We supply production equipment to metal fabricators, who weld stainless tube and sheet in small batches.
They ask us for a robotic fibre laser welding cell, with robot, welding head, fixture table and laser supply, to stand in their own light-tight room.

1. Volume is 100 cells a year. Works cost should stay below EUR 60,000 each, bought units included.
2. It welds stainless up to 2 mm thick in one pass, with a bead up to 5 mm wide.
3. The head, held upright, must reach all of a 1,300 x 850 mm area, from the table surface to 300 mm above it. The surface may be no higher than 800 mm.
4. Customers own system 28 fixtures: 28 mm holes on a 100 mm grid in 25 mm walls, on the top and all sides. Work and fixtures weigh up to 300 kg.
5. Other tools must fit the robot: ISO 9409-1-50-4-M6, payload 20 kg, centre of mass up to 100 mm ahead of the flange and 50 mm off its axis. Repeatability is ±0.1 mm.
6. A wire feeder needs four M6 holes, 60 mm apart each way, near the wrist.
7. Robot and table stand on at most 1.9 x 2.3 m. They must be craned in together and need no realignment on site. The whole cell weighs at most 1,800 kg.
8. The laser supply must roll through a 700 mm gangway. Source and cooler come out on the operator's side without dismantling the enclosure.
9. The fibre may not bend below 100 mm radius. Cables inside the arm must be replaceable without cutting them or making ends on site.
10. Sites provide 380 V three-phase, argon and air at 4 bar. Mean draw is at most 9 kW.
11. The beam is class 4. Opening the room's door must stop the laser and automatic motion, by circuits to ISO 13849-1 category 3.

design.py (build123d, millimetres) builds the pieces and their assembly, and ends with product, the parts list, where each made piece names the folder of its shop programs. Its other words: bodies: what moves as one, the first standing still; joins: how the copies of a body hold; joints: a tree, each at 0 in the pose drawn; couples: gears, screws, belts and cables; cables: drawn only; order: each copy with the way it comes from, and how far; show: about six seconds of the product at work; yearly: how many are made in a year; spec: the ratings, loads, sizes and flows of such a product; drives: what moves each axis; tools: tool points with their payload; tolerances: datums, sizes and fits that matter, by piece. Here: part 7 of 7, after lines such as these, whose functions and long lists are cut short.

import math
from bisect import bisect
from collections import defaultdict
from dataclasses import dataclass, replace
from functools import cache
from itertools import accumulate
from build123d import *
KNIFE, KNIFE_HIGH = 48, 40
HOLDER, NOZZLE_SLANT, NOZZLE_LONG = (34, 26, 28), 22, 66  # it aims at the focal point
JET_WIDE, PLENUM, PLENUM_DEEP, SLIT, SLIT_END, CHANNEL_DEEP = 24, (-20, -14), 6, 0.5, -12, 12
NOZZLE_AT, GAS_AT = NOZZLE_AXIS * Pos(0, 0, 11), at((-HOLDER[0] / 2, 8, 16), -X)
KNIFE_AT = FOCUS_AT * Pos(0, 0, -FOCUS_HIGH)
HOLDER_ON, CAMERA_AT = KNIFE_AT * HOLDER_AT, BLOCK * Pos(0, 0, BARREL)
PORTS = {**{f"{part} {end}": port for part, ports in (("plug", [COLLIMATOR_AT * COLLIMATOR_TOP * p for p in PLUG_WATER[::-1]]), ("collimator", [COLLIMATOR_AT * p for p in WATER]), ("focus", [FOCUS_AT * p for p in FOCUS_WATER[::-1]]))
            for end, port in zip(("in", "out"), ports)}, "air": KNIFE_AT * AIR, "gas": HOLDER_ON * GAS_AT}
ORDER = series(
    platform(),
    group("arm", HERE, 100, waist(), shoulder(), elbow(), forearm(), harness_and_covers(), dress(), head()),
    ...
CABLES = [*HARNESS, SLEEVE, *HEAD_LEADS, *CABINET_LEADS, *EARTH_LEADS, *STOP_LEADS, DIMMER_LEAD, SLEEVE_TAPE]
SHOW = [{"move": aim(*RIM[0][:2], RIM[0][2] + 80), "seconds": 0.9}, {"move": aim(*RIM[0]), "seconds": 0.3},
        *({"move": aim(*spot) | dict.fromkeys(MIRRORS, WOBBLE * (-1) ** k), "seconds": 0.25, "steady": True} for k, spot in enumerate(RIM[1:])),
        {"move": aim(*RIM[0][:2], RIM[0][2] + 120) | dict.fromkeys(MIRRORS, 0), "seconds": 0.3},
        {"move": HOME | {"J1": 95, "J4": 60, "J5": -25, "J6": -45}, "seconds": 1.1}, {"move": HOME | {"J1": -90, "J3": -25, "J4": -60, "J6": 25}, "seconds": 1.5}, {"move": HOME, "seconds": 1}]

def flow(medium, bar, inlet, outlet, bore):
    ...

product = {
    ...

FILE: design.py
    # Rails
    #   380 V three-phase, 32 A, cable 25: through the main switch (26 and 27, 4 x 6 mm2) to three breakers. C25: through both contactors to the laser source (230 V 22 A; 28 to 30, 4 mm2).
    #     C16: to the chiller (230 V 9 A; 31, 1.5 mm2). C6: to the 24 V supply (32, 1 mm2). The controller has its own feed and breaker (3 x 380 V, 5.6 kVA, cable 63).
    #   24 V 10 A, 6.8 A drawn: to the control board (33, fuse 5 A, 1.4 A), the scanner driver (37, 4.5 A), the monitor (53), camera and lamp (54) and the safety relay (77); 5 V 0.03 A, from the board's regulator.
    #   Six servo rails of 200 V and the 24 V 3 A brake rail, from the controller by cable 62; encoder lines and their 5 V by cable 61; 3.6 V from the battery by cable 12.
    #   Earth: from the mains (64) to the earth bar, which is screwed to the bare mounting plate; on to a stud on the frame, the door, each panel (65 to 70) and the top cover (76), and to the earth terminals
    #     of supply, source and chiller (73 to 75); from the controller to the floor plate (71) and the arm (72).
    # Stop circuit, two channels throughout, category 3
    #   Stop: each channel runs through one break contact of the console's stop button (78), of the outside station's (79, the station socket, 87) and of the controller's and pendant's (83, armoured).
    #     Two contacts of the safety relay feed the controller's stop inputs (83), which cut the drives in every mode.
    #   Guard: each channel runs through one of the room's door switches (84, the interlock socket, 86). Four contacts close only with stop and guard both whole: two feed the controller's guard inputs (83),
    #     the third the second contactor (81), and the fourth, behind the key switch (82), the first contactor, the source's enable and the room's warning lamp (85, 86).
    #   The only reset is on the station outside the door (87, 79), through the mirror contacts of both contactors (80, 81). The operator turns the key, leaves, shuts the door, resets, and starts from there (87, 88).
    #   With the door open the laser is dead, and the arm moves only in teach mode, at 250 mm/s, while the enabling switch of the pendant (89) is held.
    # Motors, brakes and encoders, each on its amplifier, brake output and encoder input in the controller
    #   J1: 36 A peak, cable 1, encoder cable 2. J2: 36 A, cables 3 and 4. J3: 18 A, cables 5 and 6.
    #   J4: 9 A, hybrid cable 7. J5 and J6: 5 A each, hybrid cables 8 and 10, and 9 and 11 beyond the wrist plugs. Their encoder pairs branch off to the signal socket inside the base
    #   The harness is drawn in from the base one lead at a time, straight plugs first; the angled sockets stay on the motors. The plugs of J1 and J2 (24 across) leave the turret by its two 30 holes.
    #     J3's (21 x 45) goes first, then the others (19 at most): up the J1 tube (44), turned at the turret's hand hole into the bridge (63 x 35), through the open duct and the lower arm, and on through the J3 tube (30).
    #     The wrist's leads are plugged to their motors on the bench and drawn back through the J4 tube (27) to the arm's cap. Last, the leads are laid into the open saddles and tied. None is cut to be renewed.
    # On the control board
    #   First contactor's coil: Q1, cable 34. Gas and air valves: Q2 and Q3, cable 35. Fans: Q4, cables 38 and 39. Laser enable, beam, power (0 to 10 V) and ready: Q5, Q6, U4 and an input, cable 40.
    #   Key switch and buttons, each on a make contact: 41 to 44. Touch panel: 24 V and bus, 45. Weld and ready signals of the controller: 46. Scanner driver: bus, 36; on to both scanners by 51, the sleeve (13), 20 and 21.
    # Through the sleeve too
    #   Camera (22 and 23) to the monitor (52, up the cabinet's side); lamp (24) and its dimmer (90); fibre (56); argon and air (47 to 50, 19, 18); water (59, 60) through fibre plug, collimator and focus block in turn (14 to 17).
    # The chiller cools the source (hoses 57 and 58), and its flow switch holds the source's interlock (55). It breathes in through the side slots and out through the duct; the fans draw on its cool side.
    # The beam is class 4: the cell works only inside a light-tight room, which is the user's.
    # Its door switches and warning lamp, and the station and the pendant that hang outside its door, are at the far ends of cables 86, 87 and 89
    "cables": CABLES,
    "order": ORDER,
    "show": SHOW,
    # estimate: arm 230 kg, head 6, floor plate 510, pedestal 110, table 460, controller 40, cabinet 190
    "spec": {"grams": 1550000, "volts": 380, "watts": 9000, "mates": [["Tool flange-1", "PCD 50"]],
             "flows": [*(flow("water", 4, PORTS[f"{part} in"], PORTS[f"{part} out"] * Pos(0, 0, 2), 1.8) for part in ("plug", "collimator", "focus")),
                       flow("argon", 0.2, PORTS["gas"], HOLDER_ON * NOZZLE_AT * Pos(0, 0, NOZZLE_LONG - 2), 1.8),
                       flow("air", 4, PORTS["air"], KNIFE_AT * Pos(KNIFE / 2 - 2, 0, -CHANNEL_DEEP / 2), 0.8 * SLIT)]},
}
